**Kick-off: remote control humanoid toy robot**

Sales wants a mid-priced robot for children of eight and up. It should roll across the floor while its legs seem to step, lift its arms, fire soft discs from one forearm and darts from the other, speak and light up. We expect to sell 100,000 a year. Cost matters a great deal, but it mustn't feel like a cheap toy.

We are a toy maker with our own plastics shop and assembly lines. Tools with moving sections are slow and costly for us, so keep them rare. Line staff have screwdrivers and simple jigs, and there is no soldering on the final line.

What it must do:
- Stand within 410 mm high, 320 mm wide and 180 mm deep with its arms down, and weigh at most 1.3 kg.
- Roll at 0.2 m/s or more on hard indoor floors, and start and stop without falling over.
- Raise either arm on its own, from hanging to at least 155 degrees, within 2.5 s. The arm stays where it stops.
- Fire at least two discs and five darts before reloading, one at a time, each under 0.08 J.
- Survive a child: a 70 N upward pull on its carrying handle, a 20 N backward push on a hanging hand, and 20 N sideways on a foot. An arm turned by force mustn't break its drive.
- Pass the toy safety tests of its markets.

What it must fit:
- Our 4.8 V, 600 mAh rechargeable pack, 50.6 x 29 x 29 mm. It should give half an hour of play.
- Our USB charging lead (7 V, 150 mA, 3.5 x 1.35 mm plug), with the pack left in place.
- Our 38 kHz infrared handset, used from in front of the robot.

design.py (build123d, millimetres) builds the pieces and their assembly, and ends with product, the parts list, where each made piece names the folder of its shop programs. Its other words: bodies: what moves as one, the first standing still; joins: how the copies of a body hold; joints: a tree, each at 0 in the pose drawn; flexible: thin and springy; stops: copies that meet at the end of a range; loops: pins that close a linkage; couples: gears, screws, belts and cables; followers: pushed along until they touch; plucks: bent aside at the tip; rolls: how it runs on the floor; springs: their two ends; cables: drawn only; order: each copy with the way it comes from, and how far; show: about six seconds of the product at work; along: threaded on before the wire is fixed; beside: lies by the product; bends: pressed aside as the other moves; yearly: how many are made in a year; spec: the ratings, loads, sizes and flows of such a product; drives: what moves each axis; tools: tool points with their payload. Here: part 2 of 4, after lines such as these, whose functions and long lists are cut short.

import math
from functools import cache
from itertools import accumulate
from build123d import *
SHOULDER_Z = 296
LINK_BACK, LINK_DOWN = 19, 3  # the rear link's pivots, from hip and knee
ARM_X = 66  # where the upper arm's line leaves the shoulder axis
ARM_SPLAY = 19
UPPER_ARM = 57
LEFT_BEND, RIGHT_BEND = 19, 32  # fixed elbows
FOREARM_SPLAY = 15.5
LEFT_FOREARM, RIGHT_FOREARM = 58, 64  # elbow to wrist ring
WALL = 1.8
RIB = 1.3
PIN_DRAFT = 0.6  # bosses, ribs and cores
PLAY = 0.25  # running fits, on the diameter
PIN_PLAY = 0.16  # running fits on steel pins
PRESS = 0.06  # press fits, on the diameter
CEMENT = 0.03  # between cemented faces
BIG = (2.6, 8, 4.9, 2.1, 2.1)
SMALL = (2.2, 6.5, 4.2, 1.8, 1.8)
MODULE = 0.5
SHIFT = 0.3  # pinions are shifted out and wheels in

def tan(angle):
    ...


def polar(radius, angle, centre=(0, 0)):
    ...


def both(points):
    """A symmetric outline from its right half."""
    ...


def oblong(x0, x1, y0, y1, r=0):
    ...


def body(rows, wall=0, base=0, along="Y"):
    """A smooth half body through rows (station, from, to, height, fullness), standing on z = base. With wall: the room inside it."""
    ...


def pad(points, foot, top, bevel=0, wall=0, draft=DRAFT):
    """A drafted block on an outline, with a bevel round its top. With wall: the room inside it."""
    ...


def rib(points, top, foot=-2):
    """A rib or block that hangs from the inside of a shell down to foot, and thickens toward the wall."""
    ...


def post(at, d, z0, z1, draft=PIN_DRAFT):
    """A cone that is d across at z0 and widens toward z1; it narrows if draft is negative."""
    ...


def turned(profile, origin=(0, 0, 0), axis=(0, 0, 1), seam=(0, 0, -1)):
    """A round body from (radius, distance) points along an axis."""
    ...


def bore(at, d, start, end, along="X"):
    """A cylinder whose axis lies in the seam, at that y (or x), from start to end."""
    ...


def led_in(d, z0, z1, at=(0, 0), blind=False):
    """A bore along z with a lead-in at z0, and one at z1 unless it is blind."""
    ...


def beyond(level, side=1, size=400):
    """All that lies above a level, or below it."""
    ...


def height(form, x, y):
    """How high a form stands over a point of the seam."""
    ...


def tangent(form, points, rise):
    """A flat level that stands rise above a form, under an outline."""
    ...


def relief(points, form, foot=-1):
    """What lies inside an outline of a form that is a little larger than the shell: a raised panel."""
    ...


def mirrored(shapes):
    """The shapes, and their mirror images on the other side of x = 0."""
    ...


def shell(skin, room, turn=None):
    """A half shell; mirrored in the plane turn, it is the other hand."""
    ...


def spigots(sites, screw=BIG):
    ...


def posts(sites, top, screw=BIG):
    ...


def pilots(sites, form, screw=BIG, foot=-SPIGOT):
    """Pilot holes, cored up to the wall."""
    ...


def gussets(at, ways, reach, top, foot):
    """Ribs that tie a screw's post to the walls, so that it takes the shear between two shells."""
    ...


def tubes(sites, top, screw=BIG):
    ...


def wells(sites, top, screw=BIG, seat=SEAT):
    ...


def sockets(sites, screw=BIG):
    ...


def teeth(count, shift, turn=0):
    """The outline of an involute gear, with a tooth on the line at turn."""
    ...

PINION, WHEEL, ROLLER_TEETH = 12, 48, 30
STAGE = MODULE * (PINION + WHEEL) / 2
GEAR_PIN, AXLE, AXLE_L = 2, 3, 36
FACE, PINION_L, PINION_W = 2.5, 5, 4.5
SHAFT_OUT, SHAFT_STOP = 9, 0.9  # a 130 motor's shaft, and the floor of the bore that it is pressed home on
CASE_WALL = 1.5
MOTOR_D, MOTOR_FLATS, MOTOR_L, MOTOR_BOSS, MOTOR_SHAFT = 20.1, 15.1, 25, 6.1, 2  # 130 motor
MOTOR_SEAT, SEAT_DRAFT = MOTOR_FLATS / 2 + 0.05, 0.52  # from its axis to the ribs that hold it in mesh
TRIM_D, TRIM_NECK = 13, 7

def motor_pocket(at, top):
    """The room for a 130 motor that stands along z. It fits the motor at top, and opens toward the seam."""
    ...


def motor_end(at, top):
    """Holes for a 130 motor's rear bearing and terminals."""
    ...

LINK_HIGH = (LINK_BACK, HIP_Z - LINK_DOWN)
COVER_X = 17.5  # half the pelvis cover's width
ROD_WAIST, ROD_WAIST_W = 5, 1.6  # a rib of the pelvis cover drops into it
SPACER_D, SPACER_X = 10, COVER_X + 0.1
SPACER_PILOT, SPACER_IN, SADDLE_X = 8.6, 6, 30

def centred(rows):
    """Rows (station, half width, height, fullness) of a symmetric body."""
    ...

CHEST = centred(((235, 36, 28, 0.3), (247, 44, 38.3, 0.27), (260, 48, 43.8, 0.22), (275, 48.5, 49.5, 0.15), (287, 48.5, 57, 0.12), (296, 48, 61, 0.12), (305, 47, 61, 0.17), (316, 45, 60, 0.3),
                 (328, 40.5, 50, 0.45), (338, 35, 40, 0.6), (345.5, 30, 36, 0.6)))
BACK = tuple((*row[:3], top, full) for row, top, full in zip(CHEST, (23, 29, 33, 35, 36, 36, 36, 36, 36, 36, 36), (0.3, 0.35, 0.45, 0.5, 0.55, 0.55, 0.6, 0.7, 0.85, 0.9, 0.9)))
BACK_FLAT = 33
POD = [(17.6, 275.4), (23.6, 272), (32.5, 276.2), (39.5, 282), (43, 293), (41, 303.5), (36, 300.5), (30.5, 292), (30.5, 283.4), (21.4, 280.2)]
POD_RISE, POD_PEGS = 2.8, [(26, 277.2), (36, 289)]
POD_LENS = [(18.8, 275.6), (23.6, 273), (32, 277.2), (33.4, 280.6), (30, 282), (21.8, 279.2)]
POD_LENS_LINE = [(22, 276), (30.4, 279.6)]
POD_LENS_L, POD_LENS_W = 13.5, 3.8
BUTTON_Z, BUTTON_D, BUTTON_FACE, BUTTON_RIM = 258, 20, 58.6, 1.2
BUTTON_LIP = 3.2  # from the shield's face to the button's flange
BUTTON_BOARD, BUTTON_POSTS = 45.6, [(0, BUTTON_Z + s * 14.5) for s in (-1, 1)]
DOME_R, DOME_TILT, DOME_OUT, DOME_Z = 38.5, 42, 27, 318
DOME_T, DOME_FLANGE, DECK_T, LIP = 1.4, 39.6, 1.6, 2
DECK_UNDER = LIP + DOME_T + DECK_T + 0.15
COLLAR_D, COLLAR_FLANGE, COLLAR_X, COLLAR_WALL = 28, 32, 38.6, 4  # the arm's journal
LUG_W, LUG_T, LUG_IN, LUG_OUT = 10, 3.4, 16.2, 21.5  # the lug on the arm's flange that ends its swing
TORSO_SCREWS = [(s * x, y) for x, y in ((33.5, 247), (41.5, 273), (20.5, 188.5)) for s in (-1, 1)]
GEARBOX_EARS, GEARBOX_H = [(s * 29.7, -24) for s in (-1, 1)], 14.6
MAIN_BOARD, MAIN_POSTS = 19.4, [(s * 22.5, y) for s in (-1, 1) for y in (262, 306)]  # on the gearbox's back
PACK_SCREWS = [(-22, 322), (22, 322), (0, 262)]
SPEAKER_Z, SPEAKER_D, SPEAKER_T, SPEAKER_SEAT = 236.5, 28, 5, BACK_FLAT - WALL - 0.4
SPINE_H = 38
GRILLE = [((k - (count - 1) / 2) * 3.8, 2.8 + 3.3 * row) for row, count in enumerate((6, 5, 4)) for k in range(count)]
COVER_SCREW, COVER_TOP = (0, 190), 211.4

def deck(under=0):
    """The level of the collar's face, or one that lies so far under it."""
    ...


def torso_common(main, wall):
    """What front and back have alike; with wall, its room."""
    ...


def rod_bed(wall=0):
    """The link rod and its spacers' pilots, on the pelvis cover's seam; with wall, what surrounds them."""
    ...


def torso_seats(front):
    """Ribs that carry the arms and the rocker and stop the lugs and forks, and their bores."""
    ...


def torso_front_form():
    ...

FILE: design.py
@cache
def torso_back_form():
    with BuildPart() as skin:
        for forms in torso_common(BACK, 0):
            add(forms)
        add(mirrored(relief([(18, 236.5), (37, 235.8), (39, 239), (18, 245)], body(BACK, -0.8))))
        add(pad(both([(22, 342), (19.6, 345.6), (11.6, 348.6)]), 0, 8.6, 0.6))  # the collar behind the dome
        add([pad(oblong(-26, 26, 182, 190.5, 3), 0, 13, 2), pad(oblong(-COVER_X, COVER_X, 181.5, 216), 0, LINK_BACK), pad(oblong(-COVER_X - 1, COVER_X + 1, 211.8, 258), 0, 34)])
        add(mirrored([pad(oblong(30, 38.8, 215, 228), 0, 7, 0.4)]))
        add([beyond(BACK_FLAT), pad(oblong(-COVER_X - 0.1, COVER_X + 0.1, 200, 211.6), LINK_BACK, 30, draft=-0.6)], mode=Mode.SUBTRACT)
        add(pad(oblong(-COVER_X, COVER_X, 212.7, 237.6), BACK_FLAT - 1, SPINE_H, 1.2))
        add([pad(oblong(-10.5, 10.5, 214.5, 224.5), SPINE_H - 1, SPINE_H + 0.7, 0.4),
             *mirrored([pad(oblong(SADDLE_X - 1.2, SADDLE_X + 1.2, LINK_HIGH[1] - 4, LINK_HIGH[1] + 4), 10, LINK_BACK - 2.8)])])  # saddles for the spacers
        add([Pos(0, 0, LINK_BACK) * bed for bed in rod_bed() + mirrored([bore(LINK_HIGH[1], SPACER_D - 0.15, SADDLE_X - 2, SADDLE_X + 2)])], mode=Mode.SUBTRACT)
        add(wells(TORSO_SCREWS, 45) + [post(at, BIG[4], BACK_FLAT + 1, BACK_FLAT - 7, -0.5) for at in PACK_SCREWS] + [post(COVER_SCREW, BIG[4], LINK_BACK + 1, LINK_BACK - 7, -0.5)], mode=Mode.SUBTRACT)
    with BuildPart() as room:
        for forms in torso_common(BACK, WALL):
            add(forms)
        add([pad(oblong(-26, 26, 182, 190.5, 3), 0, 13, 2, WALL), pad(oblong(-COVER_X, COVER_X, 181.5, 216), 0, LINK_BACK, 0, WALL), pad(oblong(-COVER_X - 1, COVER_X + 1, 211.8, 258), 0, 34, 0, WALL)])
        add(beyond(BACK_FLAT - WALL), mode=Mode.SUBTRACT)
        spine = pad(oblong(-COVER_X + WALL, COVER_X - WALL, 214.6, 235.6), BACK_FLAT - 3, SPINE_H - WALL)
        add(spine)
        ribs, bores = torso_seats(False)
        ribs.append(post((0, SPEAKER_Z), SPEAKER_D + 2.6, SPEAKER_SEAT - 2.5, 40))
        ribs += mirrored([pad(oblong(13.3, 14.7, 334, 346), lambda x, y: 0.05 - deck(DECK_UNDER)(x, y), 40, draft=-PIN_DRAFT)])  # they hold the deck up
        ribs += [rib(oblong(-19.4, 19.4, 198, 213.4), 36, LINK_BACK - WALL - 0.1), *(Pos(0, 0, LINK_BACK) * bed for bed in rod_bed(WALL)), post(COVER_SCREW, 5.2, LINK_BACK - 8.2, 25)]
        add(ribs + tubes(TORSO_SCREWS, 45) + [post(at, 5.2, BACK_FLAT - 8.2, 40) for at in PACK_SCREWS], mode=Mode.SUBTRACT)
        add(bores + sockets(TORSO_SCREWS))
        add(turned([(SPEAKER_D / 2 + 0.15, 20), (SPEAKER_D / 2 + 0.05, SPEAKER_SEAT), (SPEAKER_D / 2 - 1.2, SPEAKER_SEAT), (SPEAKER_D / 2 - 1.3, SPEAKER_SEAT + 0.7)], (0, SPEAKER_Z, 0)))
        add(spine & post((0, SPEAKER_Z), SPEAKER_D - 2.9, BACK_FLAT - 4, 40, -1))
        add([post((x, SPEAKER_Z - y), 2.7, SPINE_H - 3, 45, -1) for x, y in GRILLE] + [pad(LEAD_WINDOW, 25, 45, draft=1)])
        add(pad(both([(24, 336), (19, 343), (11, 347)]), -1, 6.8))  # for the dome's flange
    return skin.part, room.part


PACK_LEAD = (-11, 313)
LEAD_WINDOW = oblong(PACK_LEAD[0] - 6.5, PACK_LEAD[0] + 6.5, PACK_LEAD[1] - 6, PACK_LEAD[1] + 6, 1.5)  # it passes the supply lead's plug, 8 x 10.5


def make_torso_front():
    return shell(*torso_front_form())


def make_torso_back():
    return shell(*torso_back_form(), turn=Plane.XY)


def on_chest(x, y):
    return Vector(x, y, height(body(CHEST), x, y))


POD_FRAME = Plane(on_chest(*POD_PEGS[1]), x_dir=(0.8, 0, -0.6), z_dir=(0.6, -0.2, 0.8))


def pod_outline(points):
    return [tuple(POD_FRAME.to_local_coords(on_chest(*p)))[:2] for p in points]


def pod_pegs(play):
    """Blunt cones that both the pod and the chest can be drawn from."""
    return [turned([(2.5 + 6 * play, -1.6 - 10 * play), (0.7 + play, 2.2 + 2 * play)], on_chest(*at), -POD_FRAME.z_dir - Vector(0, 0, 1)) for at in POD_PEGS]


def lens_seat(rise=0):
    return tangent(POD_FRAME.to_local_coords(body(CHEST)), pod_outline(POD_LENS), POD_RISE + 0.8 + rise)


@cache
def chest_pod_form():
    """In its own axes, square to the chest."""
    chest = lambda out: POD_FRAME.to_local_coords(body(CHEST, -out))
    with BuildPart() as skin:
        add(relief(pod_outline(POD), chest(POD_RISE), -16))
        add(pad(pod_outline(POD_LENS), -15, lens_seat(), 0.4, draft=0.8))
        add([POD_FRAME.to_local_coords(peg) for peg in pod_pegs(0)])
    with BuildPart() as room:
        add(Pos(0, 0, 0.15) * chest(0))
        add([POD_FRAME.to_local_coords(peg) for peg in pod_pegs(0)], mode=Mode.SUBTRACT)
    return skin.part, room.part


def make_left_chest_pod():
    return shell(*chest_pod_form())


def make_right_chest_pod():
    return shell(*chest_pod_form(), turn=Plane.YZ)


def pod_lens_place():
    level = lens_seat(CEMENT)
    a, b = (Vector(*p, level(*p)) for p in pod_outline(POD_LENS_LINE))
    return Plane(Location(POD_FRAME) * Location(Plane((a + b) / 2, x_dir=b - a, z_dir=(level(0, 0) - level(1, 0), level(0, 0) - level(0, 1), 1))))


def make_pod_lens():
    with BuildPart() as lens:
        with BuildSketch():
            SlotOverall(POD_LENS_L, POD_LENS_W)
        extrude(amount=1.2, taper=3)
        chamfer(lens.edges().group_by(Axis.Z)[-1], 0.4)
    return lens.part


SWITCH_H, BUTTON_SLACK = 5, 0.4  # the tactile switch behind the button, and the gap before it


def make_chest_button():
    """Its flange lies at z = 0, behind the shield."""
    stem = BUTTON_BOARD + SWITCH_H + BUTTON_SLACK - (BUTTON_FACE - BUTTON_LIP)
    face = ((BUTTON_D / 2 - 0.1, 0.8), (BUTTON_D / 2 - 1, 1.5), (6.8, 1.7), (6.4, 2.2), (0, 2.5))
    with BuildPart() as button:
        with BuildSketch(Plane.XZ):
            Polygon((0, stem), (1.6, stem), (1.7, BUTTON_LIP + 0.2), (8.3, BUTTON_LIP + 0.2), (8.5, -BUTTON_RIM), (BUTTON_D / 2 + BUTTON_RIM, -BUTTON_RIM), (BUTTON_D / 2 + BUTTON_RIM, 0), (BUTTON_D / 2, 0), *((r, BUTTON_LIP + z) for r, z in face), align=None)
        revolve(axis=Axis.Z)
    return button.part


# ---------------------------------------------------------------- dome, deck and head, on the collar's face
DECK_TOP = DECK_T - DECK_UNDER + 0.05
HEAD = centred(((-27, 5, 1, 0.2), (-19, 12, 6.5, 0.1), (-8, 18.5, 12.5, 0.05), (4, 23, 18, 0.12), (14, 23.5, 19.5, 0.18), (23, 20, 15.5, 0.2), (29, 13, 8, 0.1), (32, 6, 2, 0)))
CREST = centred(((1, 10, 18.4, 0.6), (6, 11, 21, 0.6), (14, 10, 21.5, 0.6), (22, 9, 18, 0.6), (29, 7.5, 10, 0.6)))
FACE_PLATE = [(4.2, -24), (8.5, -22), (14, -10), (19, 3), (14, 4), (7, -3), (3.8, -13)]
HEAD_SCREWS = [(s * 12, 12) for s in (-1, 1)]
HEAD_BOARD = -DECK_UNDER - 1.5
LAMPS = [(s * 18.3, -14.5) for s in (-1, 1)]
BROW, BROW_FOOT, BROW_IN = oblong(-6.5, 6.5, 3, 5.2), 13, 17.9
RECEIVER_TIP, RECEIVER_LEAN = (5.2, 17.3), 38  # its lens is close behind the brow and looks 10 degrees above the horizon
RECEIVER_PITCH = 2.2
RECEIVER_FRAME = Pos(0, *RECEIVER_TIP) * Rot(RECEIVER_LEAN, 0, 0)
RECEIVER_KNEE = (RECEIVER_FRAME * Pos(0, -5.7, -3.4)).position  # where its legs turn down to the board


def make_dome():
    with BuildPart() as dome:
        with BuildSketch(Plane.XZ):
            with BuildLine():
                Polyline((DOME_R, 0), (DOME_R + 0.05, -LIP - 0.05), (DOME_FLANGE, -LIP - 0.05), (DOME_FLANGE, -LIP - DOME_T - 0.05), (DOME_R - DOME_T + 0.1, -LIP - DOME_T - 0.05), (DOME_R - DOME_T, 0))
                CenterArc((0, 0), DOME_R, 0, 90)
                CenterArc((0, 0), DOME_R - DOME_T, 0, 90)
                Line((0, DOME_R), (0, DOME_R - DOME_T))
            make_face()
        revolve(axis=Axis.Z)
    return dome.part


def make_collar_deck():
    with BuildPart() as plate_:
        add(turned([(DOME_FLANGE, 0.05 - DECK_UNDER), (DOME_FLANGE - 0.05, DECK_TOP)]))
        with BuildSketch(Plane.XY.offset(DECK_TOP)):
            Circle(DOME_R - DOME_T - 0.15)
            Circle(DOME_R - DOME_T - 1.7, mode=Mode.SUBTRACT)
        extrude(amount=1.6)  # it centres the dome
        add(mirrored([turned([(2.1, 0), (1.9, 1.8), (1, 2.8)], (*polar(31.5, a), DECK_TOP)) for a in (-64, -50, -36)]))  # studs
        add(mirrored([Pos(*polar(r, -8)) * Rot(0, 0, -22) * pad(oblong(-1.8, 1.8, -7, 7, 1.7), DECK_TOP, DECK_TOP + 2.8, 1) for r in (26.5, 31)]))  # pipes
        add([post(at, 5.4, -DECK_UNDER + 0.5, HEAD_BOARD, -2) for at in HEAD_SCREWS])
        with BuildSketch(Plane.XY.offset(-10)):
            with Locations(*HEAD_SCREWS):
                Circle(SMALL[0] / 2 + 0.1)
            with Locations(*LAMPS):
                Circle(3.1)
            with Locations((0, 6)):
                RectangleRounded(14, 20, 2)
        extrude(amount=12, mode=Mode.SUBTRACT)
    return plate_.part


@cache
def head_form():
    base = DECK_TOP
    with BuildPart() as skin:
        add(body(HEAD, 0, base))
        add(body(CREST, 0, 2))
        add(mirrored(relief(FACE_PLATE, body(HEAD, -1, base), -5)))
        add(pad(both([(5.5, -27.6), (3.6, -16)]), base, lambda x, y: 1.8 + (y + 27.6) * 0.7, 0.6))  # mouthpiece
    with BuildPart() as room:
        add(body(HEAD, 1.5, base))
        add([post(at, 4.4, base - 2, 25) for at in HEAD_SCREWS] + mirrored([rib(oblong(2.7, 3.9, 6.5, 10.5), 25, 13)]), mode=Mode.SUBTRACT)  # the ribs steady the receiver
        add([post(at, SMALL[4], base - 1, base + 12, -0.5) for at in HEAD_SCREWS] + [pad(BROW, BROW_FOOT, 25, draft=PIN_DRAFT), pad(oblong(-2.6, 2.6, 4, 11), BROW_FOOT, BROW_IN + 0.1, draft=PIN_DRAFT)])
    return skin.part, room.part


def make_head():
    return shell(*head_form())


def make_brow_lens():
    """The receiver's window; it is cemented into the brow from inside."""
    with BuildPart() as lens:
        add(pad(BROW, BROW_FOOT + 1, 25, wall=CEMENT, draft=PIN_DRAFT))
        add(body(CREST, -0.3, 2), mode=Mode.INTERSECT)
        add(beyond(BROW_IN, -1), mode=Mode.SUBTRACT)
    return lens.part


# ---------------------------------------------------------------- backpack, in the torso's axes, from its own seam
PACK_SEAM, PACK_T = 38, 5
PACK = both([(17.5, 238), (17.5, 248), (34, 250, 5), (41.5, 296, 40), (39.5, 330, 60), (33, 361.5, 15), (0, 364.7, 150)])
GRIP = both([(31.5, 342.5, 1), (28, 354, 8), (0, 356.1, 120)])
FRAME_SCREWS = [(s * x, y) for x, y in ((22, 358.1), (33.5, 330), (33.6, 273)) for s in (-1, 1)]
BATTERY_L, BATTERY_T, BATTERY_AT, BATTERY_FLOOR = 50.6, 29, (-3, 282.5), 1.5 - PACK_T  # four AA cells, two by two
SWITCH_Z, SWITCH_BOARD, SWITCH_POSTS = 315, 16.5, [(20.5, 316.5), (-19, 304)]
JACK_X, JACK_MOUTH, JACK = 12, 322.2, (5, 11.5, 7)  # the charging jack hangs under the switch board and opens upward
TANK_SEAM, TANK_FLOOR = PACK_T + 0.05, 1.5
TANK_SCREWS = [((0, 244), PACK_T), ((-28, 308), 22), ((28, 275), 22)]  # each with the top of its boss
INSERT_D, INSERT_L, TANK_SCREW_D, KEEPER_D, KEEPER_ROOM = 3, 4, 2, 3.8, 3  # M2 inserts; a keeper on each screw rides above them
TANK = oblong(-33.5, 33.5, 264, 322.5, 2)
TANK_STEP = oblong(-27.5, 27.5, 254, 270, 2)
TANK_H, NOZZLE_D, NOZZLE_X, NOZZLE_OUT, NOZZLE_NECK = 26, 12, 16, 10, 5
BOTTLE_X, BOTTLE_BASE = 19, 17
BOTTLE = ((265.6, BOTTLE_X - 12, BOTTLE_X + 12, 29.5, 0.2), (320.9, BOTTLE_X - 12, BOTTLE_X + 12, 29.5, 0.2))
BOTTLE_BANDS = [tuple((y, BOTTLE_X - 12.9, BOTTLE_X + 12.9, 30.4, 0.2) for y in ends) for ends in ((264.9, 271.5), (315, 321.6))]
BOTTLE_FOOT = tuple((y, NOZZLE_X - 9.5, NOZZLE_X + 9.5, 24.5, 0.2) for y in (254.8, 268))
HOOD = both([(29.5, 324), (26, 340)])


@cache
def pack_form(front):
    (x, y), hood = BATTERY_AT, lambda x, y: 10 - (y - 324) * 0.25
    bay = oblong(x - BATTERY_L / 2 - 0.2, x + BATTERY_L / 2 + 0.2, y - BATTERY_T / 2 - 0.2, y + BATTERY_T / 2 + 0.2, 0.5)
    with BuildPart() as skin:
        add(pad(PACK, 0, PACK_T, 1))
        add(pad(GRIP, -1, 8, draft=-4), mode=Mode.SUBTRACT)
        if front:
            add(spigots(FRAME_SCREWS, SMALL))
        else:
            add([pad(bay, PACK_T - 1, 12, wall=-1.7, draft=0.6) & beyond(12, -1), pad(HOOD, 3, hood, 0.6), pad(oblong(-22, 22, TANK_STEP[0][1] + 2.3, TANK_STEP[0][1] + 3.6), PACK_T - 1, 13, draft=0.6),
                 pad(oblong(JACK_X - JACK[0] / 2, JACK_X + JACK[0] / 2, JACK_MOUTH - 1.3, JACK_MOUTH), PACK_T - 1, SWITCH_BOARD - JACK[2] - 0.2, draft=0.6)])  # it closes the notch under the jack
            add(pad(oblong(23.5, 26.5, 272.6, 277.4), PACK_T - 1, 11.5, draft=0.6))  # it ties a boss to the bay
            add([post(at, 5, PACK_T - 1, SWITCH_BOARD, -1) for at in SWITCH_POSTS] + [post(at, 6.6, PACK_T - 1, top, -0.6) for at, top in TANK_SCREWS[1:]] + [post(TANK_SCREWS[0][0], 6, PACK_T - KEEPER_ROOM - INSERT_L, 1, 0)])
            add([pad(bay, -1, 20, draft=-0.6), *wells(FRAME_SCREWS, 12, SMALL), *(post(at, SMALL[4], SWITCH_BOARD + 1, PACK_T, -0.5) for at in SWITCH_POSTS)], mode=Mode.SUBTRACT)
            add([turned([(INSERT_D / 2, top - KEEPER_ROOM - INSERT_L - 1.5), (INSERT_D / 2, top - KEEPER_ROOM), (KEEPER_D / 2 + 0.15, top - KEEPER_ROOM), (KEEPER_D / 2 + 0.2, top + 0.1)], (*at, 0))
                 for at, top in TANK_SCREWS], mode=Mode.SUBTRACT)
    with BuildPart() as room:
        add(pad(PACK, 0, PACK_T, 1, 1.5))
        add(pad(GRIP, -1, 9, wall=-1.4, draft=-4), mode=Mode.SUBTRACT)
        if front:
            add(posts(FRAME_SCREWS, 8, SMALL), mode=Mode.SUBTRACT)
            add([post(at, SMALL[4], -3, PACK_T - 1.1, -0.5) for at in FRAME_SCREWS] + [post(at, BIG[0] + 0.2, 0, 8, 0) for at in PACK_SCREWS])
        else:
            add([pad(HOOD, 3, hood, 0.6, 1.5), *(post(at, 3.2, 3, top - KEEPER_ROOM - INSERT_L - 2.7, -1) for at, top in TANK_SCREWS[1:])])
            add([pad(bay, -2, 9, wall=-1.5, draft=-0.6), post(TANK_SCREWS[0][0], 6.8, -3, 8), *tubes(FRAME_SCREWS, 8, SMALL), rib(oblong(-31.5, -29, 270.7, 275.3), 8)], mode=Mode.SUBTRACT)
            add(sockets(FRAME_SCREWS, SMALL))
        add(pad(LEAD_WINDOW, 1, 8, draft=1))
    return skin.part, room.part


def make_backpack_base():
    return shell(*pack_form(True))


def make_backpack_frame():
    return shell(*pack_form(False), turn=Plane.XY)


@cache
def tank_form():
    corners, step = [(at, top + 0.05 - TANK_SEAM) for at, top in TANK_SCREWS[1:]], TANK_STEP[0][1]
    with BuildPart() as skin:
        add([pad(TANK, 0, TANK_H, 4.5), pad(TANK_STEP, 0, TANK_H - 3, 4), pad(oblong(-5.5, 5.5, 239.5, step + 2, 2), 0, TANK_FLOOR)])
        add(mirrored([body(BOTTLE, 0, BOTTLE_BASE), body(BOTTLE_FOOT, 0, BOTTLE_BASE - 1)]) + [pad(oblong(-5, 5, 266, 310), 20, TANK_H + 1, 0.5)])
        add(mirrored([*(body(rows, 0, BOTTLE_BASE - 0.5) for rows in BOTTLE_BANDS), pad([(32, 285), (34.6, 289, 4), (34.6, 298, 4), (32, 302)], 0, 17, 0.6)]))
        add([post(at, 4.4, top + TANK_FLOOR, 35) for at, top in corners], mode=Mode.SUBTRACT)
    with BuildPart() as room:
        add([pad(TANK, 0, TANK_H, 4.5, 1.5), pad(TANK_STEP, 0, TANK_H - 3, 4, 1.5)])
        add(mirrored([body(BOTTLE, 1.5, BOTTLE_BASE), body(BOTTLE_FOOT, 1.5, BOTTLE_BASE - 1)]))
        add([rib(oblong(x - 0.6, x + 0.6, BATTERY_AT[1] - 10, BATTERY_AT[1] + 10), 35, BATTERY_FLOOR + BATTERY_T + 0.2 - TANK_SEAM) for x in (-6, 6)], mode=Mode.SUBTRACT)  # they hold the battery down
        add([post(at, 7.8, top, 35) for at, top in corners], mode=Mode.SUBTRACT)
        add([pad(oblong(-5, 5, SWITCH_Z - 2.6, SWITCH_Z + 2.6), 15, 30), *(post(at, TANK_SCREW_D + 0.3, top - TANK_SEAM - 1, top - TANK_SEAM + 3, 0) for at, top in TANK_SCREWS)])
        add(mirrored([pad(oblong(NOZZLE_X - 2.75, NOZZLE_X + 2.75, step - 2, step + 3), -1, NOZZLE_OUT + NOZZLE_NECK / 2 + 0.05, 1.2, draft=0.6)]))
        add(pad(oblong(JACK_X - JACK[0] / 2 - 0.4, JACK_X + JACK[0] / 2 + 0.4, JACK_MOUTH - 3, JACK_MOUTH + 2), -1, SWITCH_BOARD - TANK_SEAM + 0.2, draft=0.6))
    return skin.part, room.part


def make_tank_cover():
    return shell(*tank_form(), turn=Plane.XY)


def make_nozzle():
    with BuildPart() as nozzle:
        with BuildSketch(Plane.XZ):
            Polygon((1.35, -1.4), (NOZZLE_NECK / 2, -1.4), (NOZZLE_NECK / 2, 0), (NOZZLE_D / 2, 0), (NOZZLE_D / 2 - 0.1, 2.4), (5.1, 2.6), (4.9, 8), (3.2, 15), (0, 15), (0, 12.5), (1.1, 12.5), align=None)
        revolve(axis=Axis.Z)
        blade = pad(oblong(2.8, 7, -0.6, 0.6), 2, 14, draft=1) & turned([(5.6, 2), (5.4, 8), (3.7, 14)])
        add([Rot(0, 0, 30 * k) * blade for k in range(12)])
    return nozzle.part


@cache
def pelvis_cover_form():
    outline, high = both([(14, 182), (COVER_X, 190), (COVER_X, COVER_TOP)]), SPINE_H - LINK_BACK
    top = lambda x, y: high - (COVER_TOP - y) * 0.22
    with BuildPart() as skin:
        add(pad(outline, 0, top, 2.5))
        add(mirrored([pad(oblong(7.6, 9.4, 190, 203), 10, lambda x, y: top(x, y) + 0.9, 0.4)]))
        add(wells([COVER_SCREW], 25, seat=WALL), mode=Mode.SUBTRACT)
    with BuildPart() as room:
        add(pad(outline, 0, top, 2.5, WALL))
        add(tubes([COVER_SCREW], 25), mode=Mode.SUBTRACT)
        add(rod_bed())
        add(rib(oblong(-RIB / 2, RIB / 2, COVER_SCREW[1] + 2, LINK_HIGH[1] + 4.5), 25, -4), mode=Mode.SUBTRACT)  # it centres the rod by its waist
        add([bore(LINK_HIGH[1], ROD_WAIST + 0.1, -1, 1), post(COVER_SCREW, BIG[0] + 0.2, -1, 4, 0)])
    return skin.part, room.part


def make_pelvis_cover():
    return shell(*pelvis_cover_form(), turn=Plane.XY)


# ---------------------------------------------------------------- shoulder gearbox, about the shoulder axis
WORM_WHEEL, WORM_D, WORM_TURNS, WORM_LEAD = 25, 5, 6, math.pi * MODULE
MID_Y, LOW_Y = -STAGE, -2 * STAGE
WORM_X, WORM_Y = 11, LOW_Y - MODULE * WORM_WHEEL / 2 - WORM_D / 2
WORM_FACE, MID_X, RING_X, RING_W, RING_BORE = 3, 14, 18, 4.5, 18.6
CLUTCH_NOTCHES, CLUTCH_RAMP, CLUTCH_BITE, CLUTCH_LEAF, CLUTCH_ROOT = 12, 35, 0.35, 1.8, 0.8
MOTOR_FRONT = 7.5
GEARBOX = oblong(-26.5, 26.5, -48.6, 15.2, 5)
GEARBOX_SCREWS = [(0, 8), (0, -22.5)]
GEARBOX_PIN_L = 50
HUB_D, HUB_BORE, HUB_SQUARE, HUB_END = 9.6, 4.2, 6.6, 46
DECK_PUSHERS = [(s * 22.5, 9) for s in (-1, 1)]


def motor_saddle(x):
    """A narrow seat under a shoulder motor, with a lead-in. It holds the worm up in its wheel."""
    crest, start = WORM_Y - MOTOR_SEAT, MOTOR_FRONT - 2.5
    side = [(crest - 1, start), (crest, MOTOR_FRONT + 1), (crest, MOTOR_FRONT + MOTOR_L), (crest - 1, MOTOR_FRONT + MOTOR_L)]
    return prism_x(side, x - RIB, x + RIB) & rib(oblong(x - RIB / 2, x + RIB / 2, crest - 2, crest + 1), 40, start - 1)


@cache
def gearbox_form(front):
    motors, end = [(s * WORM_X, WORM_Y) for s in (-1, 1)], MOTOR_FRONT + MOTOR_L + 0.1
    stops = [(s * (WORM_X + x), WORM_Y - 1) for s in (-1, 1) for x in (-7.5, 7.5)]
    blade = lambda x0, x1, y, half=2.3: rib(oblong(x0, x1, y - half, y + half), 20)
    with BuildPart() as skin:
        add(pad(GEARBOX, 0, GEARBOX_H, draft=1))
        if front:
            add([pad(oblong(-23.6, 23.6, WORM_Y - 9.6, WORM_Y + 9.6, 4), 10, 25, draft=1), pad(oblong(-23.1, 23.1, WORM_Y - 4.6, WORM_Y + 4.6), 20, end + 1.5, draft=1)])
            add([post(at, 8, 0, GEARBOX_H, -0.6) for at in GEARBOX_EARS] + spigots(GEARBOX_SCREWS, SMALL))
            add([pad(oblong(x - 0.9, x + 0.9, y - 4, y + 4), 10, lambda u, v: deck(DECK_UNDER)(u, SHOULDER_Z + v), draft=0.6) for x, y in DECK_PUSHERS])
        else:
            board = [(x, y - SHOULDER_Z) for x, y in MAIN_POSTS]
            add([post(at, 2.8, 0.05 - MOTOR_FRONT, 1, 0.6) for at in stops] + [post(at, 4.8, GEARBOX_H - 1, MAIN_BOARD, -1) for at in board])
            add(wells(GEARBOX_SCREWS, 20, SMALL) + [post(at, SMALL[4], MAIN_BOARD + 0.1, GEARBOX_H - 0.6, -0.5) for at in board], mode=Mode.SUBTRACT)
    with BuildPart() as room:
        add(pad(GEARBOX, 0, GEARBOX_H, wall=CASE_WALL, draft=1))
        add(mirrored([blade(RING_X + RING_W + 0.4, 26, 0, 10.5), blade(RING_X - 1.4, RING_X - 0.4, 8, 3), blade(MID_X - 1.6, MID_X - 0.35, MID_Y), blade(MID_X + FACE + PINION_L + 0.35, 26, MID_Y, 2.1),
                      blade(WORM_X - 3.1, WORM_X - 1.85, LOW_Y), blade(WORM_X + 6.85, 26, LOW_Y)]), mode=Mode.SUBTRACT)
        if front:
            add(posts(GEARBOX_SCREWS, 20, SMALL), mode=Mode.SUBTRACT)
            add([motor_pocket(at, end) for at in motors])
            add([motor_saddle(x) for x, _ in motors], mode=Mode.SUBTRACT)
            add([hole for at in motors for hole in motor_end(at, end)] + [post(at, SMALL[4], -3, 9, -0.5) for at in GEARBOX_SCREWS])
            add([turned([(BIG[2] / 2 + 0.35, -1), (BIG[2] / 2 + 0.2, GEARBOX_H - WALL), (BIG[0] / 2 + 0.1, GEARBOX_H - WALL), (BIG[0] / 2 + 0.1, 20)], (*at, 0)) for at in GEARBOX_EARS])
        else:
            add(tubes(GEARBOX_SCREWS, 20, SMALL) + [post(at, 3.1, -2, 20, 0.6) for at in stops], mode=Mode.SUBTRACT)
            add(sockets(GEARBOX_SCREWS, SMALL))
        add([bore(y, GEAR_PIN + 0.04, -GEARBOX_PIN_L / 2 - 0.1, GEARBOX_PIN_L / 2 + 0.1) for y in (MID_Y, LOW_Y)] + mirrored([bore(0, HUB_D + PLAY, 21, 28)]))
    return skin.part, room.part


def make_gearbox_front():
    return shell(*gearbox_form(True))

def make_gearbox_back():
    return shell(*gearbox_form(False), turn=Plane.XY)


def worm_bore():
    """The worm is pressed home on the motor's knurled shaft."""
    return led_in(MOTOR_SHAFT - PRESS, -WORM_TURNS * WORM_LEAD / 2, SHAFT_OUT - MOTOR_FRONT, blind=True)


def make_worm():
    """One start, right-handed, along x."""
    lead, turns, tip, root = WORM_LEAD, WORM_TURNS, WORM_D / 2 + MODULE * 0.95, WORM_D / 2 - MODULE * 1.3
    half = lambda r: 180 * (lead / 2 - 0.07 - 2 * (r - WORM_D / 2) * tan(20)) / lead
    flanks = [[polar(r, s * half(r)) for r in (root + (tip - root) * k / 4 for k in range(5))] for s in (-1, 1)]
    section = Face(Wire([Edge.make_spline([Vector(p) for p in flanks[0]]), Edge.make_three_point_arc(flanks[0][-1], (tip, 0), flanks[1][-1]),
                         Edge.make_spline([Vector(p) for p in flanks[1]]), Edge.make_three_point_arc(flanks[1][0], (-root, 0), flanks[0][0])]))
    turn = Solid.extrude_linear_with_rotation(section, (0, 0, 0), (0, 0, lead), 360)
    sides = [face for face in turn.faces() if face.geom_type != GeomType.PLANE]
    thread = Solid(Shell([section, Pos(0, 0, turns * lead) * section, *(Pos(0, 0, k * lead) * face for k in range(turns) for face in sides)])).fix()
    with BuildPart() as worm:
        add(Plane.YZ.offset(-turns * lead / 2) * thread)
        add(Plane.YZ * worm_bore(), mode=Mode.SUBTRACT)
    return worm.part


def make_worm_wheel():
    with BuildPart() as gear:
        extrude(teeth(WORM_WHEEL, 0), WORM_FACE, dir=(0, 0, 1))
        extrude(teeth(PINION, SHIFT), WORM_FACE + PINION_L, dir=(0, 0, 1))
        add(led_in(GEAR_PIN + PIN_PLAY, 0, WORM_FACE + PINION_L), mode=Mode.SUBTRACT)
    return gear.part


def clutch_tooth(tip):
    """A blunt V that points along x."""
    apex, foot = RING_BORE / 2 + tip + 0.1, RING_BORE / 2 - 1.1
    return [(x, s * (apex - x) / tan(CLUTCH_RAMP)) for x, s in ((foot, -1), (apex - 0.1, -1), (apex - 0.1, 1), (foot, 1))]


def make_clutch_ring():
    with BuildPart() as ring:
        extrude(teeth(WHEEL, -SHIFT), RING_W, dir=(0, 0, 1))
        with BuildSketch():
            Circle(RING_BORE / 2)
            with PolarLocations(0, CLUTCH_NOTCHES, 180 / CLUTCH_NOTCHES):
                Polygon(*clutch_tooth(CLUTCH_BITE + 0.04), align=None)
        extrude(amount=RING_W, mode=Mode.SUBTRACT)
    return ring.part


def make_shoulder_hub():
    """Two spokes centre the ring. Each has a sprung finger either way; greased, the four slip at about 0.3 N m, twice the arm's load."""
    square, rim = COLLAR_X - 1 - RING_X, RING_BORE / 2 - 0.4
    inner = rim - CLUTCH_LEAF
    with BuildPart() as hub:
        with BuildSketch():
            Circle(rim)
            with Locations(*[Rot(0, 0, a + s * 180 / CLUTCH_NOTCHES) for a in (0, 180) for s in (-1, 1)]):
                Polygon(*clutch_tooth(CLUTCH_BITE), align=None)
            Circle(inner, mode=Mode.SUBTRACT)
            Rectangle(RING_BORE, 1, mode=Mode.SUBTRACT)
        extrude(amount=RING_W)
        with BuildSketch():
            Circle((RING_BORE - PLAY) / 2)
            Rectangle(3.2, RING_BORE + 1, mode=Mode.INTERSECT)
        extrude(amount=RING_W)
        fillet(hub.edges().filter_by(Axis.Z).filter_by_position(Axis.X, -inner / 2, inner / 2).filter_by_position(Axis.Y, -inner, inner), CLUTCH_ROOT)  # the fingers' roots
        add(turned([(HUB_D / 2, 0), (HUB_D / 2, 9.5), (HUB_D / 2 - 0.15, square)]))
        add(Rot(0, 0, 45) * pad(oblong(-HUB_SQUARE / 2, HUB_SQUARE / 2, -HUB_SQUARE / 2, HUB_SQUARE / 2, 0.8), square, HUB_END - RING_X, 0.4, draft=0.55))
        add(post((0, 0), HUB_BORE, HUB_END, -1, 0.55), mode=Mode.SUBTRACT)
    return hub.part


# ---------------------------------------------------------------- shoulder and upper arm, about the shoulder axis
ELBOW = polar(UPPER_ARM, ARM_SPLAY - 90, (ARM_X, 0))
FIN = ((51, -33.5, 31, 31, 0.12), (53.5, -34.5, 33, 33, 0.12), (60, -33, 33.5, 33, 0.12), (64.5, -24, 33, 31.5, 0.13), (67, -14, 31, 27, 0.13))
CAP = ((57, -26, 22, 31, 0.2), (69, -25.5, 20.5, 30, 0.2), (84, -24, 11, 23.5, 0.2), (93, -22.5, 1.5, 16, 0.2), (98, -18, -6.5, 7, 0.2))
BICEPS = centred(((-42, 15, 15.5, 0.2), (-30, 15.5, 16.3, 0.2), (-12, 16, 17, 0.2)))
NECK = centred(((-UPPER_ARM, 11.4, 11.4, 0), (-51, 12.2, 12.4, 0), (-44, 13.6, 14, 0.05), (-36, 14, 14.5, 0.05)))
ELBOW_BALL, ELBOW_REACH, KEY_W, KEY_H, KEY_ROOT = 11.6, 14.6, 8.4, 6.2, 6.8
ELBOW_KEYS = ((1, 0), (-1, -4.5))  # the outer and the inner key: side and drop
LENS_X, LENS_D, LENS_Y, LENS_LEAN = 59, 8.8, (15.6, 25.4), 24
ARM_SCREWS = [(73, -4), (58, -24.5), (81.5, -33)]
ARM_GUSSETS = [((0, 90, 270), 25), ((180,), 6), ((0,), 12)]  # ways and reach from each screw
ARM_LEAD_Y, ARM_LEAD_D = 9, 4.2  # the forearm's loom is laid into the collar's seam, beside the hub
SPLAYED = Pos(ARM_X, 0) * Rot(0, 0, ARM_SPLAY)


def lens_face(x, y):
    return 16.6 - (y - LENS_Y[1]) * tan(LENS_LEAN)


def prism_x(points, x0, x1):
    """A bar along x with a section of (y, z) points."""
    return Solid.extrude(Face(Wire.make_polygon([(x0, y, z) for y, z in points])), (x1 - x0, 0, 0))


def elbow_key(drop, play=0):
    """Half the diamond section of a key on the elbow's ball."""
    return [(drop - KEY_W / 2 - play, 0), (drop, KEY_H + 1.5 * play), (drop + KEY_W / 2 + play, 0)]


@cache
def upper_arm_form(front):
    above = lambda shape, z=0: shape & beyond(z)
    ball = lambda r: Plane((*ELBOW, 0), x_dir=(0, 0, -1), z_dir=(1, 0, 0)) * Solid.make_sphere(r)
    flange_x = COLLAR_X + COLLAR_WALL
    with BuildPart() as skin:
        add([body(FIN, along="X"), body(CAP, along="X")])
        if front:
            add(pad(oblong(45, 67.6, 9, 40), lens_face, 50, draft=-20), mode=Mode.SUBTRACT)
            add(pad(oblong(LENS_X - 6.6, LENS_X + 6.6, 9.3, 31.3, 4), 0, lambda x, y: lens_face(x, y) + 0.6, 0.5, draft=0.8))
        add(relief([(70, 11), (80, 3), (90, -9), (101, -8), (90, 12), (70, 26)], body(CAP, -1.1, 0, "X")))  # shoulder plate
        add(relief([(68.5, -11.5), (80, -14.5), (100, -13), (100, -29), (68.5, -29)], body(CAP, -0.8, 0, "X")))  # the cap's rim
        add([SPLAYED * body(BICEPS), *(SPLAYED * tab for tab in mirrored([pad(oblong(12.5, 16.2, -43, -32), 0, 5.5, 0.6)]))])
        add([SPLAYED * body(NECK), above(ball(ELBOW_BALL))])
        add([above(turned([(7, COLLAR_X - 0.4), (COLLAR_FLANGE / 2, COLLAR_X), (COLLAR_FLANGE / 2 - 0.1, flange_x - 0.25), (COLLAR_D / 2, flange_x), (COLLAR_D / 2, 55)], axis=(1, 0, 0))),
             *(Pos(*ELBOW) * prism_x(elbow_key(drop), 0, side * ELBOW_REACH) for side, drop in ELBOW_KEYS)])
        form = skin.part
        if front:
            add([SPLAYED * pad(oblong(-5.5, 5.5, -41, -28), 10, 17.2, 0.6), *(post(at, 3.6, height(form, *at) - 1.5, height(form, *at) + 0.9, -20) for at in ((63.5, -1.6), (61.4, -5.3), (65.6, -5.3)))])
            add([pad(oblong(COLLAR_X + 0.05, COLLAR_X + 0.05 + LUG_T, -LUG_W / 2, LUG_W / 2), 13, LUG_OUT, 0.4, draft=0.5), *spigots(ARM_SCREWS)])
        else:
            add(wells(ARM_SCREWS, 40), mode=Mode.SUBTRACT)
    with BuildPart() as room:
        add([body(FIN, WALL, 0, "X"), body(CAP, WALL, 0, "X")])
        if front:
            add(pad(oblong(45, 68.8, 7.6, 40), lambda x, y: lens_face(x, y) - WALL, 50, draft=-20), mode=Mode.SUBTRACT)
        add(SPLAYED * body(BICEPS, WALL))
        add([SPLAYED * body(NECK, WALL), ball(ELBOW_BALL - WALL - 0.3), turned([(0, flange_x - 0.9), (COLLAR_D / 2 - WALL, flange_x - 0.4), (COLLAR_D / 2 - WALL, 56)], axis=(1, 0, 0))])
        add(posts(ARM_SCREWS, 40) if front else tubes(ARM_SCREWS, 40), mode=Mode.SUBTRACT)
        add([r for at, (ways, reach) in zip(ARM_SCREWS, ARM_GUSSETS) for r in gussets(at, ways, reach, 40, 4)], mode=Mode.SUBTRACT)
        add([SPLAYED * rib(oblong(*sorted((s * KEY_ROOT, s * 15)), -UPPER_ARM - 12, -UPPER_ARM + 12), 16) for s in (-1, 1)], mode=Mode.SUBTRACT)  # cheeks behind the keys
        diagonal = (HUB_SQUARE + 0.12) / math.sqrt(2)
        add([prism_x([(-diagonal - 1, -1), (diagonal + 1, -1), (0, diagonal)], COLLAR_X - 1, 50), SPLAYED * bore(0, 6, -UPPER_ARM - 14, -UPPER_ARM, "Y"), bore(ARM_LEAD_Y, ARM_LEAD_D, COLLAR_X - 1, 50)])
        add(pilots(ARM_SCREWS, form) if front else sockets(ARM_SCREWS))
    return skin.part, room.part


def make_left_upper_arm_front():
    return shell(*upper_arm_form(True))


def make_left_upper_arm_back():
    return shell(*upper_arm_form(False), turn=Plane.XY)


def make_right_upper_arm_front():
    return shell(*upper_arm_form(True), turn=Plane.XY)


def make_right_upper_arm_back():
    return shell(*upper_arm_form(False))


def make_shoulder_lens():
    with BuildPart() as lens:
        with BuildSketch(Plane.XZ):
            with BuildLine():
                Polyline((0, 2.7), (0, 0), (LENS_D / 2, 0), (LENS_D / 2 - 0.1, 1), (LENS_D / 2 - 0.9, 1))
                TangentArc((0, 2.7), (LENS_D / 2 - 0.9, 1), tangent=(1, 0))
            make_face()
        revolve(axis=Axis.Z)
    return lens.part


# ---------------------------------------------------------------- forearms: the elbow at the origin, y up the arm, z to the front
WRIST_NECK, WRIST_KEY, WRIST_WALL = 13, 17, 2
RING_D, RING_H = 40, 8
ELBOW_TRIM = (0, -17.5)
LAMP_D, LAMP_SEAT = 3, 4.5  # an LED behind each elbow's trim
N20_W, N20_H, N20_L, N20_SHAFT, N20_FLAT, N20_OUT = 12, 10, 24, 3, 2.5, 10  # N20 gear motor
CYCLE_W, CYCLE_T, CYCLE_L, CYCLE_OUT, CYCLE_TRAVEL, CYCLE_LIFT = 8.6, 3, 4.8, 1.65, 1.1, 0.9  # each launcher's cycle switch, and its cam's lift
LEFT_TUBE = ((-55.5, -16.3, 16.3, 16.2, 0.1), (-40, -16.5, 16.5, 16.4, 0.1), (-25, -16.5, 16.5, 16.4, 0.1))
LEFT_ARMOUR = ((-33, -17.6, 18, 17.6, 0.15), (-23, -21.5, 19, 20, 0.1), (-8, -19.5, 18.5, 19, 0.1), (0, -17.5, 17.5, 17.5, 0.1), (4.5, -16.3, 16.3, 16.5, 0.1))
LEFT_CUFF = centred(((-LEFT_FOREARM, 18, 18, 0.1), (-53, 18.7, 18.6, 0.1), (-48.5, 17.8, 17.6, 0.1)))
GUARD = ((-55, 9, 20, 13, 0.5), (-45, 7, 22, 18.5, 0.6), (-12, 7, 22, 20, 0.6), (1, 13, 22, 12, 0.4), (8, 17, 21.5, 4, 0.2))
DART_POD = ((-49, 15, 39.5, 12, 0.7), (-36, 15, 40.5, 12.6, 0.7), (-22, 15, 40, 12.4, 0.7), (-16, 15, 35, 10.5, 0.5), (-8, 15, 24, 7, 0.3))
POD_BOX = oblong(33, 47, -44, -23, 1.5)
LEFT_SCREWS = [(-14.3, -20), (-12.2, -48), (43, -39), (23.5, -13.5)]
BARREL_X, BARREL_D, BARREL_BACK, BARREL_END = 28, 15.8, -45.5, -78
DART_CIRCLE, DART_D, DARTS, DART_HEAD = 10, 2.8, 6, (4.2, 26.4)  # the head makes a dart 67 long, too long for the small-parts cylinder
BARREL_KEY, BARREL_WAIST, DART_NECK, DART_STROKE, OVERTRAVEL = 17, 16, 1.3, 4.5, 0.7
# behind the barrels lie the catches, the breech with its pistons and springs, and the cap
CATCH_GAP, CATCH_T, CATCH_LIFT, CATCH_FLATS, FINGER_T, FINGER_W, CAM_BASE = 1.9, 1.4, 1.1, 7.5, 0.8, 2.6, 2
BREECH_L, BREECH_FRONT, BREECH_TUBE, CAP_T, CAP_SPIGOT = 15, 1, 5.8, 1.3, 0.6
PISTON_D, PISTON_T = 3.8, 1.6
DART_SPRING = (3.5, 0.4, BREECH_L - BREECH_FRONT - PISTON_T - CAP_SPIGOT)
BREECH_END = -CATCH_GAP - BREECH_L
SPRING_PEG = (DART_SPRING[2] - DART_STROKE - OVERTRAVEL) / 2
BORES, FINGERS = [polar(DART_CIRCLE / 2, 60 * k) for k in range(DARTS)], [30 + 60 * k for k in range(DARTS)]
DART_TEETH, DART_GEAR_W, DART_GEAR_Y, DART_MOTOR_Y = 30, 3.6, -25.6, -27.2
DART_MOTOR_X = BARREL_X - MODULE * DART_TEETH
INDEX_R, CREST_FROM, CREST_TO = 3.7, 30, 46  # where the six-lobed cam on the motor's gear meets the plunger, and the angles of each crest
DART_SWITCH = (DART_MOTOR_X - INDEX_R - CYCLE_OUT, -18.6)
RIGHT_TUBE = centred(((-RIGHT_FOREARM, 19.5, 18, 0.15), (-54, 21.5, 18.6, 0.25), (-26, 23.5, 20.5, 0.3), (-8, 21, 19.5, 0.2), (4.5, 16.5, 17, 0.1)))
RIGHT_ARMOUR = centred(((-56, 21, 14, 0.3), (-44, 24, 18, 0.3), (-34, 25, 22.5, 0.2), (-20, 25.3, 24.5, 0.15), (-8, 22.6, 22, 0.15), (-2, 19, 17, 0.15)))
HUMP_END = -58
HUMP = centred(((HUMP_END, 20.3, 37, 0.62), (-40, 20.3, 37.3, 0.62), (-20, 20, 37, 0.58), (-10, 18.5, 35.5, 0.5), (-2, 14, 31, 0.35), (4, 7.5, 23, 0.2)))
RIGHT_SCREWS = [(-17.7, -15.4), (17.7, -15.4), (-15, -57), (15, -57)]
DISC_D, DISC_T, DISC_HOLE, DISC_Y, DISCS = 20, 3, 6, -38.5, 3
LID_D, LID_Y, LID_SEAT = 27.5, -36.3, 33
LID_T, LID_BEAD, LID_LIP, LID_ROOF = 1.3, 0.2, 0.6, 35.7
FEED_SPRING = (12, 8, 0.2, 0.8)  # its two ends, its wire, and the closed coils at its wide end
FEED_BITE = 0.2  # the lid's ring squeezes these coils
TRAY_TOP, TRAY_T, CHANNEL = 22, 1.8, 3.4
CAM_Y, THROW, CRANK_PIN, STROKE, STRIKER_T = -17.5, 6, 2.4, 6, 2.6
TRAY_OUTLINE = both([(10.6, HUMP_END + 0.6), (10.6, -54.5), (15.6, -52), (16, -22), (13.6, -12.4), (11.6, -10.6), (6, -9.5), (6, -2.2)])
CRANK_T, CRANK_R, CRANK_Z = 2, THROW + CRANK_PIN / 2 + 0.2, STRIKER_T + 0.35
CRANK_BORE = N20_OUT - TRAY_T - CRANK_Z
CRANK_HUB = CRANK_BORE + SHAFT_STOP
DISC_SWITCH = (CAM_Y + CRANK_R + CYCLE_OUT, CRANK_Z + CRANK_T / 2)
TRAY_SCREWS = [(-14, -24), (13.6, -49)]
STRIKER_SPRING, SPRING_X, SPRING_SEAT = (3, 0.3, 16.2), 12, -14


def forearm_seats(length, bend, splay):
    """Ribs and pockets for the upper arm's keys and the hand's neck. bend is negative in the back half."""
    place, ribs, keyways = Rot(0, 0, -splay), [], []
    for side, drop in ELBOW_KEYS:
        way, middle = side * math.copysign(1, splay), polar(drop, bend)[0]
        key = [polar(z, bend + 90, polar(y, bend)) for y, z in elbow_key(drop, 0.1)]
        keyways.append(place * prism_x([(key[0][0] - 0.15, -6), *key, (key[-1][0] + 0.15, -6)], 0, way * (ELBOW_REACH + 0.15)))
        ribs.append(place * rib([(way * x, middle + y) for y, x in both([(1.1, 26), (1.1, ELBOW_REACH - 0.3), (6, ELBOW_REACH - 0.3), (6, ELBOW_BALL + 0.3)])], 40))
    arm = Rot(bend, 0, 0) * Rot(0, 0, math.copysign(ARM_SPLAY, splay)) * turned([(3, -11.9), (8.8, -8.8), (12, -2.8), (13.3, 7), (14.7, 13.2), (17.6, 14.4), (19, 24)], axis=(0, 1, 0))
    pockets = [*keyways, place * arm,
               pad(oblong(-WRIST_NECK / 2 - 0.12, WRIST_NECK / 2 + 0.12, -length - 2, WRIST_WALL + 1 - length), -1, WRIST_NECK / 2 + 0.1, draft=0.6),
               pad(oblong(-WRIST_KEY / 2 - 0.3, WRIST_KEY / 2 + 0.3, WRIST_WALL - 0.1 - length, WRIST_WALL + 3 - length), -1, WRIST_KEY / 2 + 0.2, draft=0.6)]
    return ribs, pockets


def elbow_boss(top):
    return turned([(11, top - 9), (10, top - 2), (8.6, top - 1.6), (8, top)], (*ELBOW_TRIM, 0))


def lamp_seat(top):
    """Under an elbow's trim: the socket for its neck, the boss that hangs inside, and the boss's hole for the LED."""
    return post(ELBOW_TRIM, TRIM_NECK + 0.08, top - 2.7, top + 1, 0), post(ELBOW_TRIM, TRIM_NECK + 2.6, top - LAMP_SEAT, top, 1), Pos(*ELBOW_TRIM) * led_in(LAMP_D + 0.06, top - LAMP_SEAT, top - 2, blind=True)


LEFT_TRIM_H, RIGHT_TRIM_H = 23.5, 27


@cache
def left_forearm_bulk(wall):
    """What both halves have alike; with wall, its room."""
    muzzle = bore(BARREL_X, 21 - 2 * wall, -53.5 + wall, -46, "Y")
    with BuildPart() as bulk:
        for rows in (LEFT_TUBE, LEFT_ARMOUR, LEFT_CUFF, GUARD, DART_POD):
            add(body(rows, wall))
        add([muzzle if wall else muzzle & beyond(0), pad(POD_BOX, 0, 7, 0.8, wall)])
        if not wall:
            add(relief([(-20, -44), (3, -44), (5.5, -41.5), (5.5, -31), (9, -31), (9, -44), (5, -47.2), (-20, -47.2)], body(LEFT_TUBE, -1)))  # strap
            add([Pos(*polar(3.1 * k, -33, (23, -8.6))) * Rot(0, 0, -33) * pad(oblong(-1.25, 1.25, -4, 2), 0, 4.4, 0.8) for k in range(6)]  # ribbed hose
                + [pad(oblong(28, 39, y - 1.5, y + 1.5, 1.2), 8, 13.2, 0.6) for y in (-28, -33.5, -39)] + [post((24.6, -33.5), 5.6, 9, 13.8, -8)])
    return bulk.part


@cache
def left_forearm_form(front):
    wall_at = lambda y, x0, x1, t=RIB: rib(oblong(x0, x1, y, y + t), 25)
    neck, boss, lamp = lamp_seat(LEFT_TRIM_H)
    with BuildPart() as skin:
        add(left_forearm_bulk(0))
        form = skin.part
        if front:
            add(spigots(LEFT_SCREWS, SMALL))
        else:
            add(elbow_boss(LEFT_TRIM_H))
            add([*wells(LEFT_SCREWS, 30, SMALL), neck], mode=Mode.SUBTRACT)
    with BuildPart() as room:
        add(left_forearm_bulk(WALL))
        if not front:
            add(post(ELBOW_TRIM, 13, 10, LEFT_TRIM_H - 2.4, -2))
        ribs, pockets = forearm_seats(LEFT_FOREARM, LEFT_BEND * (1 if front else -1), FOREARM_SPLAY)
        ribs += [wall_at(BARREL_BACK - 3.7, 6, 41, 3.6), wall_at(DART_MOTOR_Y + 0.1, 6, 41, 1.1), wall_at(DART_GEAR_Y + DART_GEAR_W + 0.5, 18.5, 41),
                  wall_at(DART_MOTOR_Y - 7.5, 6, 19.4), wall_at(DART_MOTOR_Y - N20_L - 1.4, 8, 20, 1.1)]
        x, y = DART_SWITCH
        ribs += [wall_at(y - 0.6, x - CYCLE_L + (-1.4 if front else 1), x + 1, 1.2), rib(oblong(x - 3, x - 1.8, y - CYCLE_T / 2 - 1.3, y + CYCLE_T / 2 + 1.3), 25)]  # they hold the cycle switch
        add(ribs + (posts(LEFT_SCREWS, 30, SMALL) if front else [*tubes(LEFT_SCREWS, 30, SMALL), boss]), mode=Mode.SUBTRACT)
        add(pockets + [pad(oblong(x - CYCLE_L - 0.1, x + 0.1, y - CYCLE_T / 2 - 0.1, y + CYCLE_T / 2 + 0.1), -1, CYCLE_W / 2 + 0.05, draft=0.6),
                       pad(oblong(x - 1, x + 2, y - 1.2, y + 1.2), -1, 2.6), pad(oblong(x - CYCLE_L - 2.5, x - CYCLE_L + 0.5, y - 1.2, y + 1.2), -1, 3.2)])
        key, x = BARREL_KEY / 2 + 0.2, DART_MOTOR_X
        add(bore(BARREL_X, 2 * (CATCH_FLATS + FINGER_T + CATCH_LIFT + 0.3), BARREL_BACK + 0.05, BARREL_BACK + 6, "Y"))
        add([bore(BARREL_X, BARREL_D + 0.2, -56, BARREL_BACK, "Y"), pad(oblong(BARREL_X - key, BARREL_X + key, BARREL_BACK - 2.15, BARREL_BACK + 0.3), -1, key - 0.1, draft=0.6), bore(BARREL_X, N20_SHAFT + PLAY + 0.05, -29, -25, "Y"),
             pad(oblong(x - N20_H / 2 - 0.15, x + N20_H / 2 + 0.15, DART_MOTOR_Y - N20_L - 0.1, DART_MOTOR_Y + 0.1), -1, N20_W / 2 + 0.05, draft=0.6), bore(x, 4.4, -29, -25, "Y"),
             pad(oblong(x - 2.8, x + 2.8, DART_MOTOR_Y - N20_L - 3, DART_MOTOR_Y - 20), -1, 5.4)])
        add(pilots(LEFT_SCREWS, form, SMALL) if front else [*sockets(LEFT_SCREWS, SMALL), lamp])
    return skin.part, room.part


def make_left_forearm_front():
    return shell(*left_forearm_form(True))


def make_left_forearm_back():
    return shell(*left_forearm_form(False), turn=Plane.XY)


@cache
def right_forearm_form(front):
    forms, ceiling = (RIGHT_TUBE, RIGHT_ARMOUR, HUMP) if front else (RIGHT_TUBE, RIGHT_ARMOUR), TRAY_TOP + CHANNEL
    neck, boss, lamp = lamp_seat(RIGHT_TRIM_H)
    with BuildPart() as skin:
        for rows in forms:
            add(body(rows))
        form = skin.part
        if front:
            add(relief(oblong(-25, 25, -54.5, -50.2), body(HUMP, -0.9)))  # band
            add(mirrored(relief(oblong(15.2, 19.4, -42, -19, 1.5), body(HUMP, -1.3))) + relief(both([(4, -21), (5.5, -3)]), body(HUMP, -0.6), 24))  # side bars and spine
            add([post((0, LID_Y), LID_D, LID_SEAT, 45, 0.5), *mirrored([pad(oblong(12.6, 15, LID_Y - 3, LID_Y + 3, 1), LID_SEAT - 0.6, 45, draft=-0.6)])], mode=Mode.SUBTRACT)  # the mouth, with two nicks for a nail
            add(spigots(RIGHT_SCREWS, SMALL))
        else:
            add(relief(both([(15, -33), (21.5, -28), (20.5, -10), (12, -6)]), body(RIGHT_ARMOUR, -0.8)) + relief(both([(17.5, -53), (18.5, -48.5)]), body(RIGHT_TUBE, -0.9)))  # armour plate and strap
            add(elbow_boss(RIGHT_TRIM_H))
            add([*wells(RIGHT_SCREWS, 30, SMALL), neck], mode=Mode.SUBTRACT)
    with BuildPart() as room:
        for rows in forms:
            add(body(rows, WALL))
        if not front:
            add(post(ELBOW_TRIM, 13, 10, RIGHT_TRIM_H - 2.4, -2))
        ribs, pockets = forearm_seats(RIGHT_FOREARM, RIGHT_BEND * (1 if front else -1), -FOREARM_SPLAY)
        if front:
            ribs += [post((0, DISC_Y), DISC_D + 3.8, ceiling, 45, 1.5), post((0, LID_Y), LID_D + 3.1, LID_SEAT - 1.6, 45, 1.5), rib(oblong(-20, 20, -34, -32.7), 45, ceiling + 0.2), *(post(at, 4.2, TRAY_TOP, 45) for at in TRAY_SCREWS)]
            ribs.append(post((0, CAM_Y), 4, TRAY_TOP + CRANK_Z + CRANK_HUB + 0.55, 45))  # it keeps the crank on its shaft
        else:
            ribs += [rib(oblong(-1.8, 1.8, *sorted((CAM_Y + s * 4.2, CAM_Y + s * (6.8 - s * 1.2)))), 30, N20_L + TRAY_T - TRAY_TOP + 0.05) for s in (-1, 1)] + [boss]
        add(ribs + (posts(RIGHT_SCREWS, 40, SMALL) if front else tubes(RIGHT_SCREWS, 30, SMALL)), mode=Mode.SUBTRACT)
        add(pockets)
        if front:
            add([post((0, DISC_Y), DISC_D + 1.2, 20, 45, -1.3), pad(oblong(-DISC_D / 2 - 1.2, DISC_D / 2 + 1.2, HUMP_END - 0.6, -52), 14, ceiling, draft=0.6)])
            add(pilots(RIGHT_SCREWS, form, SMALL) + pilots(TRAY_SCREWS, form, SMALL, TRAY_TOP)
                + [pad(oblong(-2.3, 2.3, *sorted(LID_Y + s * (LID_D / 2 + r) for r in (-inward, 0.55))), 24, LID_SEAT + LID_LIP + 0.35, draft=0.6) for s, inward in ((1, 1.1), (-1, 2.5))])  # windows for the lid's beads
        else:
            add([*sockets(RIGHT_SCREWS, SMALL), lamp])
    return skin.part, room.part


def make_right_forearm_front():
    return shell(*right_forearm_form(True))


def make_right_forearm_back():
    return shell(*right_forearm_form(False), turn=Plane.XY)


def make_wrist_ring():
    """It lies against the forearm at z = 0."""
    with BuildPart() as ring:
        with BuildSketch(Plane.XZ):
            with BuildLine():
                FilletPolyline((RING_D / 2, 0), (RING_D / 2 - 0.2, RING_H), (0, RING_H), radius=3.5)
                Polyline((0, RING_H), (0, RING_H - 2), (RING_D / 2 - 4, RING_H - 2), (RING_D / 2 - 2.5, RING_H - 3.2), (RING_D / 2 - 2.4, 0), (RING_D / 2, 0))
            make_face()
        revolve(axis=Axis.Z)
        with BuildSketch():
            RectangleRounded(WRIST_KEY + 0.3, WRIST_KEY + 0.3, 0.3)
        extrude(amount=RING_H, mode=Mode.SUBTRACT)
    return ring.part


def make_visor():
    """The arc over the disc slot; it is cemented to the hump's end at z = 0."""
    with BuildPart() as visor:
        with BuildSketch():
            with BuildLine():
                Spline((20.6, 0), (19, 7), (12, 12), (0, 13.2), (-12, 12), (-19, 7), (-20.6, 0))
                Line((-20.6, 0), (20.6, 0))
            make_face()
        extrude(amount=4.8, taper=3)
        fillet(visor.edges().group_by(Axis.Z)[-1].sort_by(SortBy.LENGTH)[-1], 1.6)
        add(pad(oblong(-4, 4, 7.5, 11.6, 0.8), 1, 5.4, 0.4))
    return visor.part


def make_magazine_lid():
    """A cap that follows the hump, snaps into the magazine's mouth by two beads and is lifted with a nail. A ring under it grips the feed spring."""
    radius, grip = LID_D / 2 - 0.05, FEED_SPRING[0] / 2 - FEED_BITE
    with BuildPart() as inside:
        add(post((0, LID_Y), 2 * (radius - LID_T), LID_SEAT - 1, 45, -1))
        add(body(HUMP, LID_T), mode=Mode.INTERSECT)
        add(post((0, DISC_Y), 2 * grip + 2, LID_ROOF - 1.2, 45, 1), mode=Mode.SUBTRACT)
        add(post((0, DISC_Y), 2 * grip, LID_SEAT, LID_ROOF, 0))
    with BuildPart() as beads:
        add(turned([(radius + LID_BEAD - 0.2, LID_SEAT), (radius + LID_BEAD + 0.05, LID_SEAT + LID_LIP), (radius - 0.3, LID_SEAT + LID_LIP + 0.65)], (0, LID_Y, 0)))
        add(pad(oblong(-1.9, 1.9, LID_Y - LID_D, LID_Y + LID_D), LID_SEAT, 45, draft=0), mode=Mode.INTERSECT)
    with BuildPart() as lid:
        add(turned([(radius, LID_SEAT), (radius, LID_SEAT + LID_LIP), (radius - 0.12, 45)], (0, LID_Y, 0)))
        add(body(HUMP), mode=Mode.INTERSECT)
        add(beads.part)
        add(inside.part, mode=Mode.SUBTRACT)
    return lid.part


def make_disc():
    with BuildPart() as disc:
        with BuildSketch():
            Circle(DISC_D / 2)
            Circle(DISC_HOLE / 2, mode=Mode.SUBTRACT)
        extrude(amount=DISC_T)
    return disc.part


STRIKER_NOSE = DISC_Y + DISC_D / 2 + 1.6 - STROKE  # drawn back, it clears the magazine's wall by 1
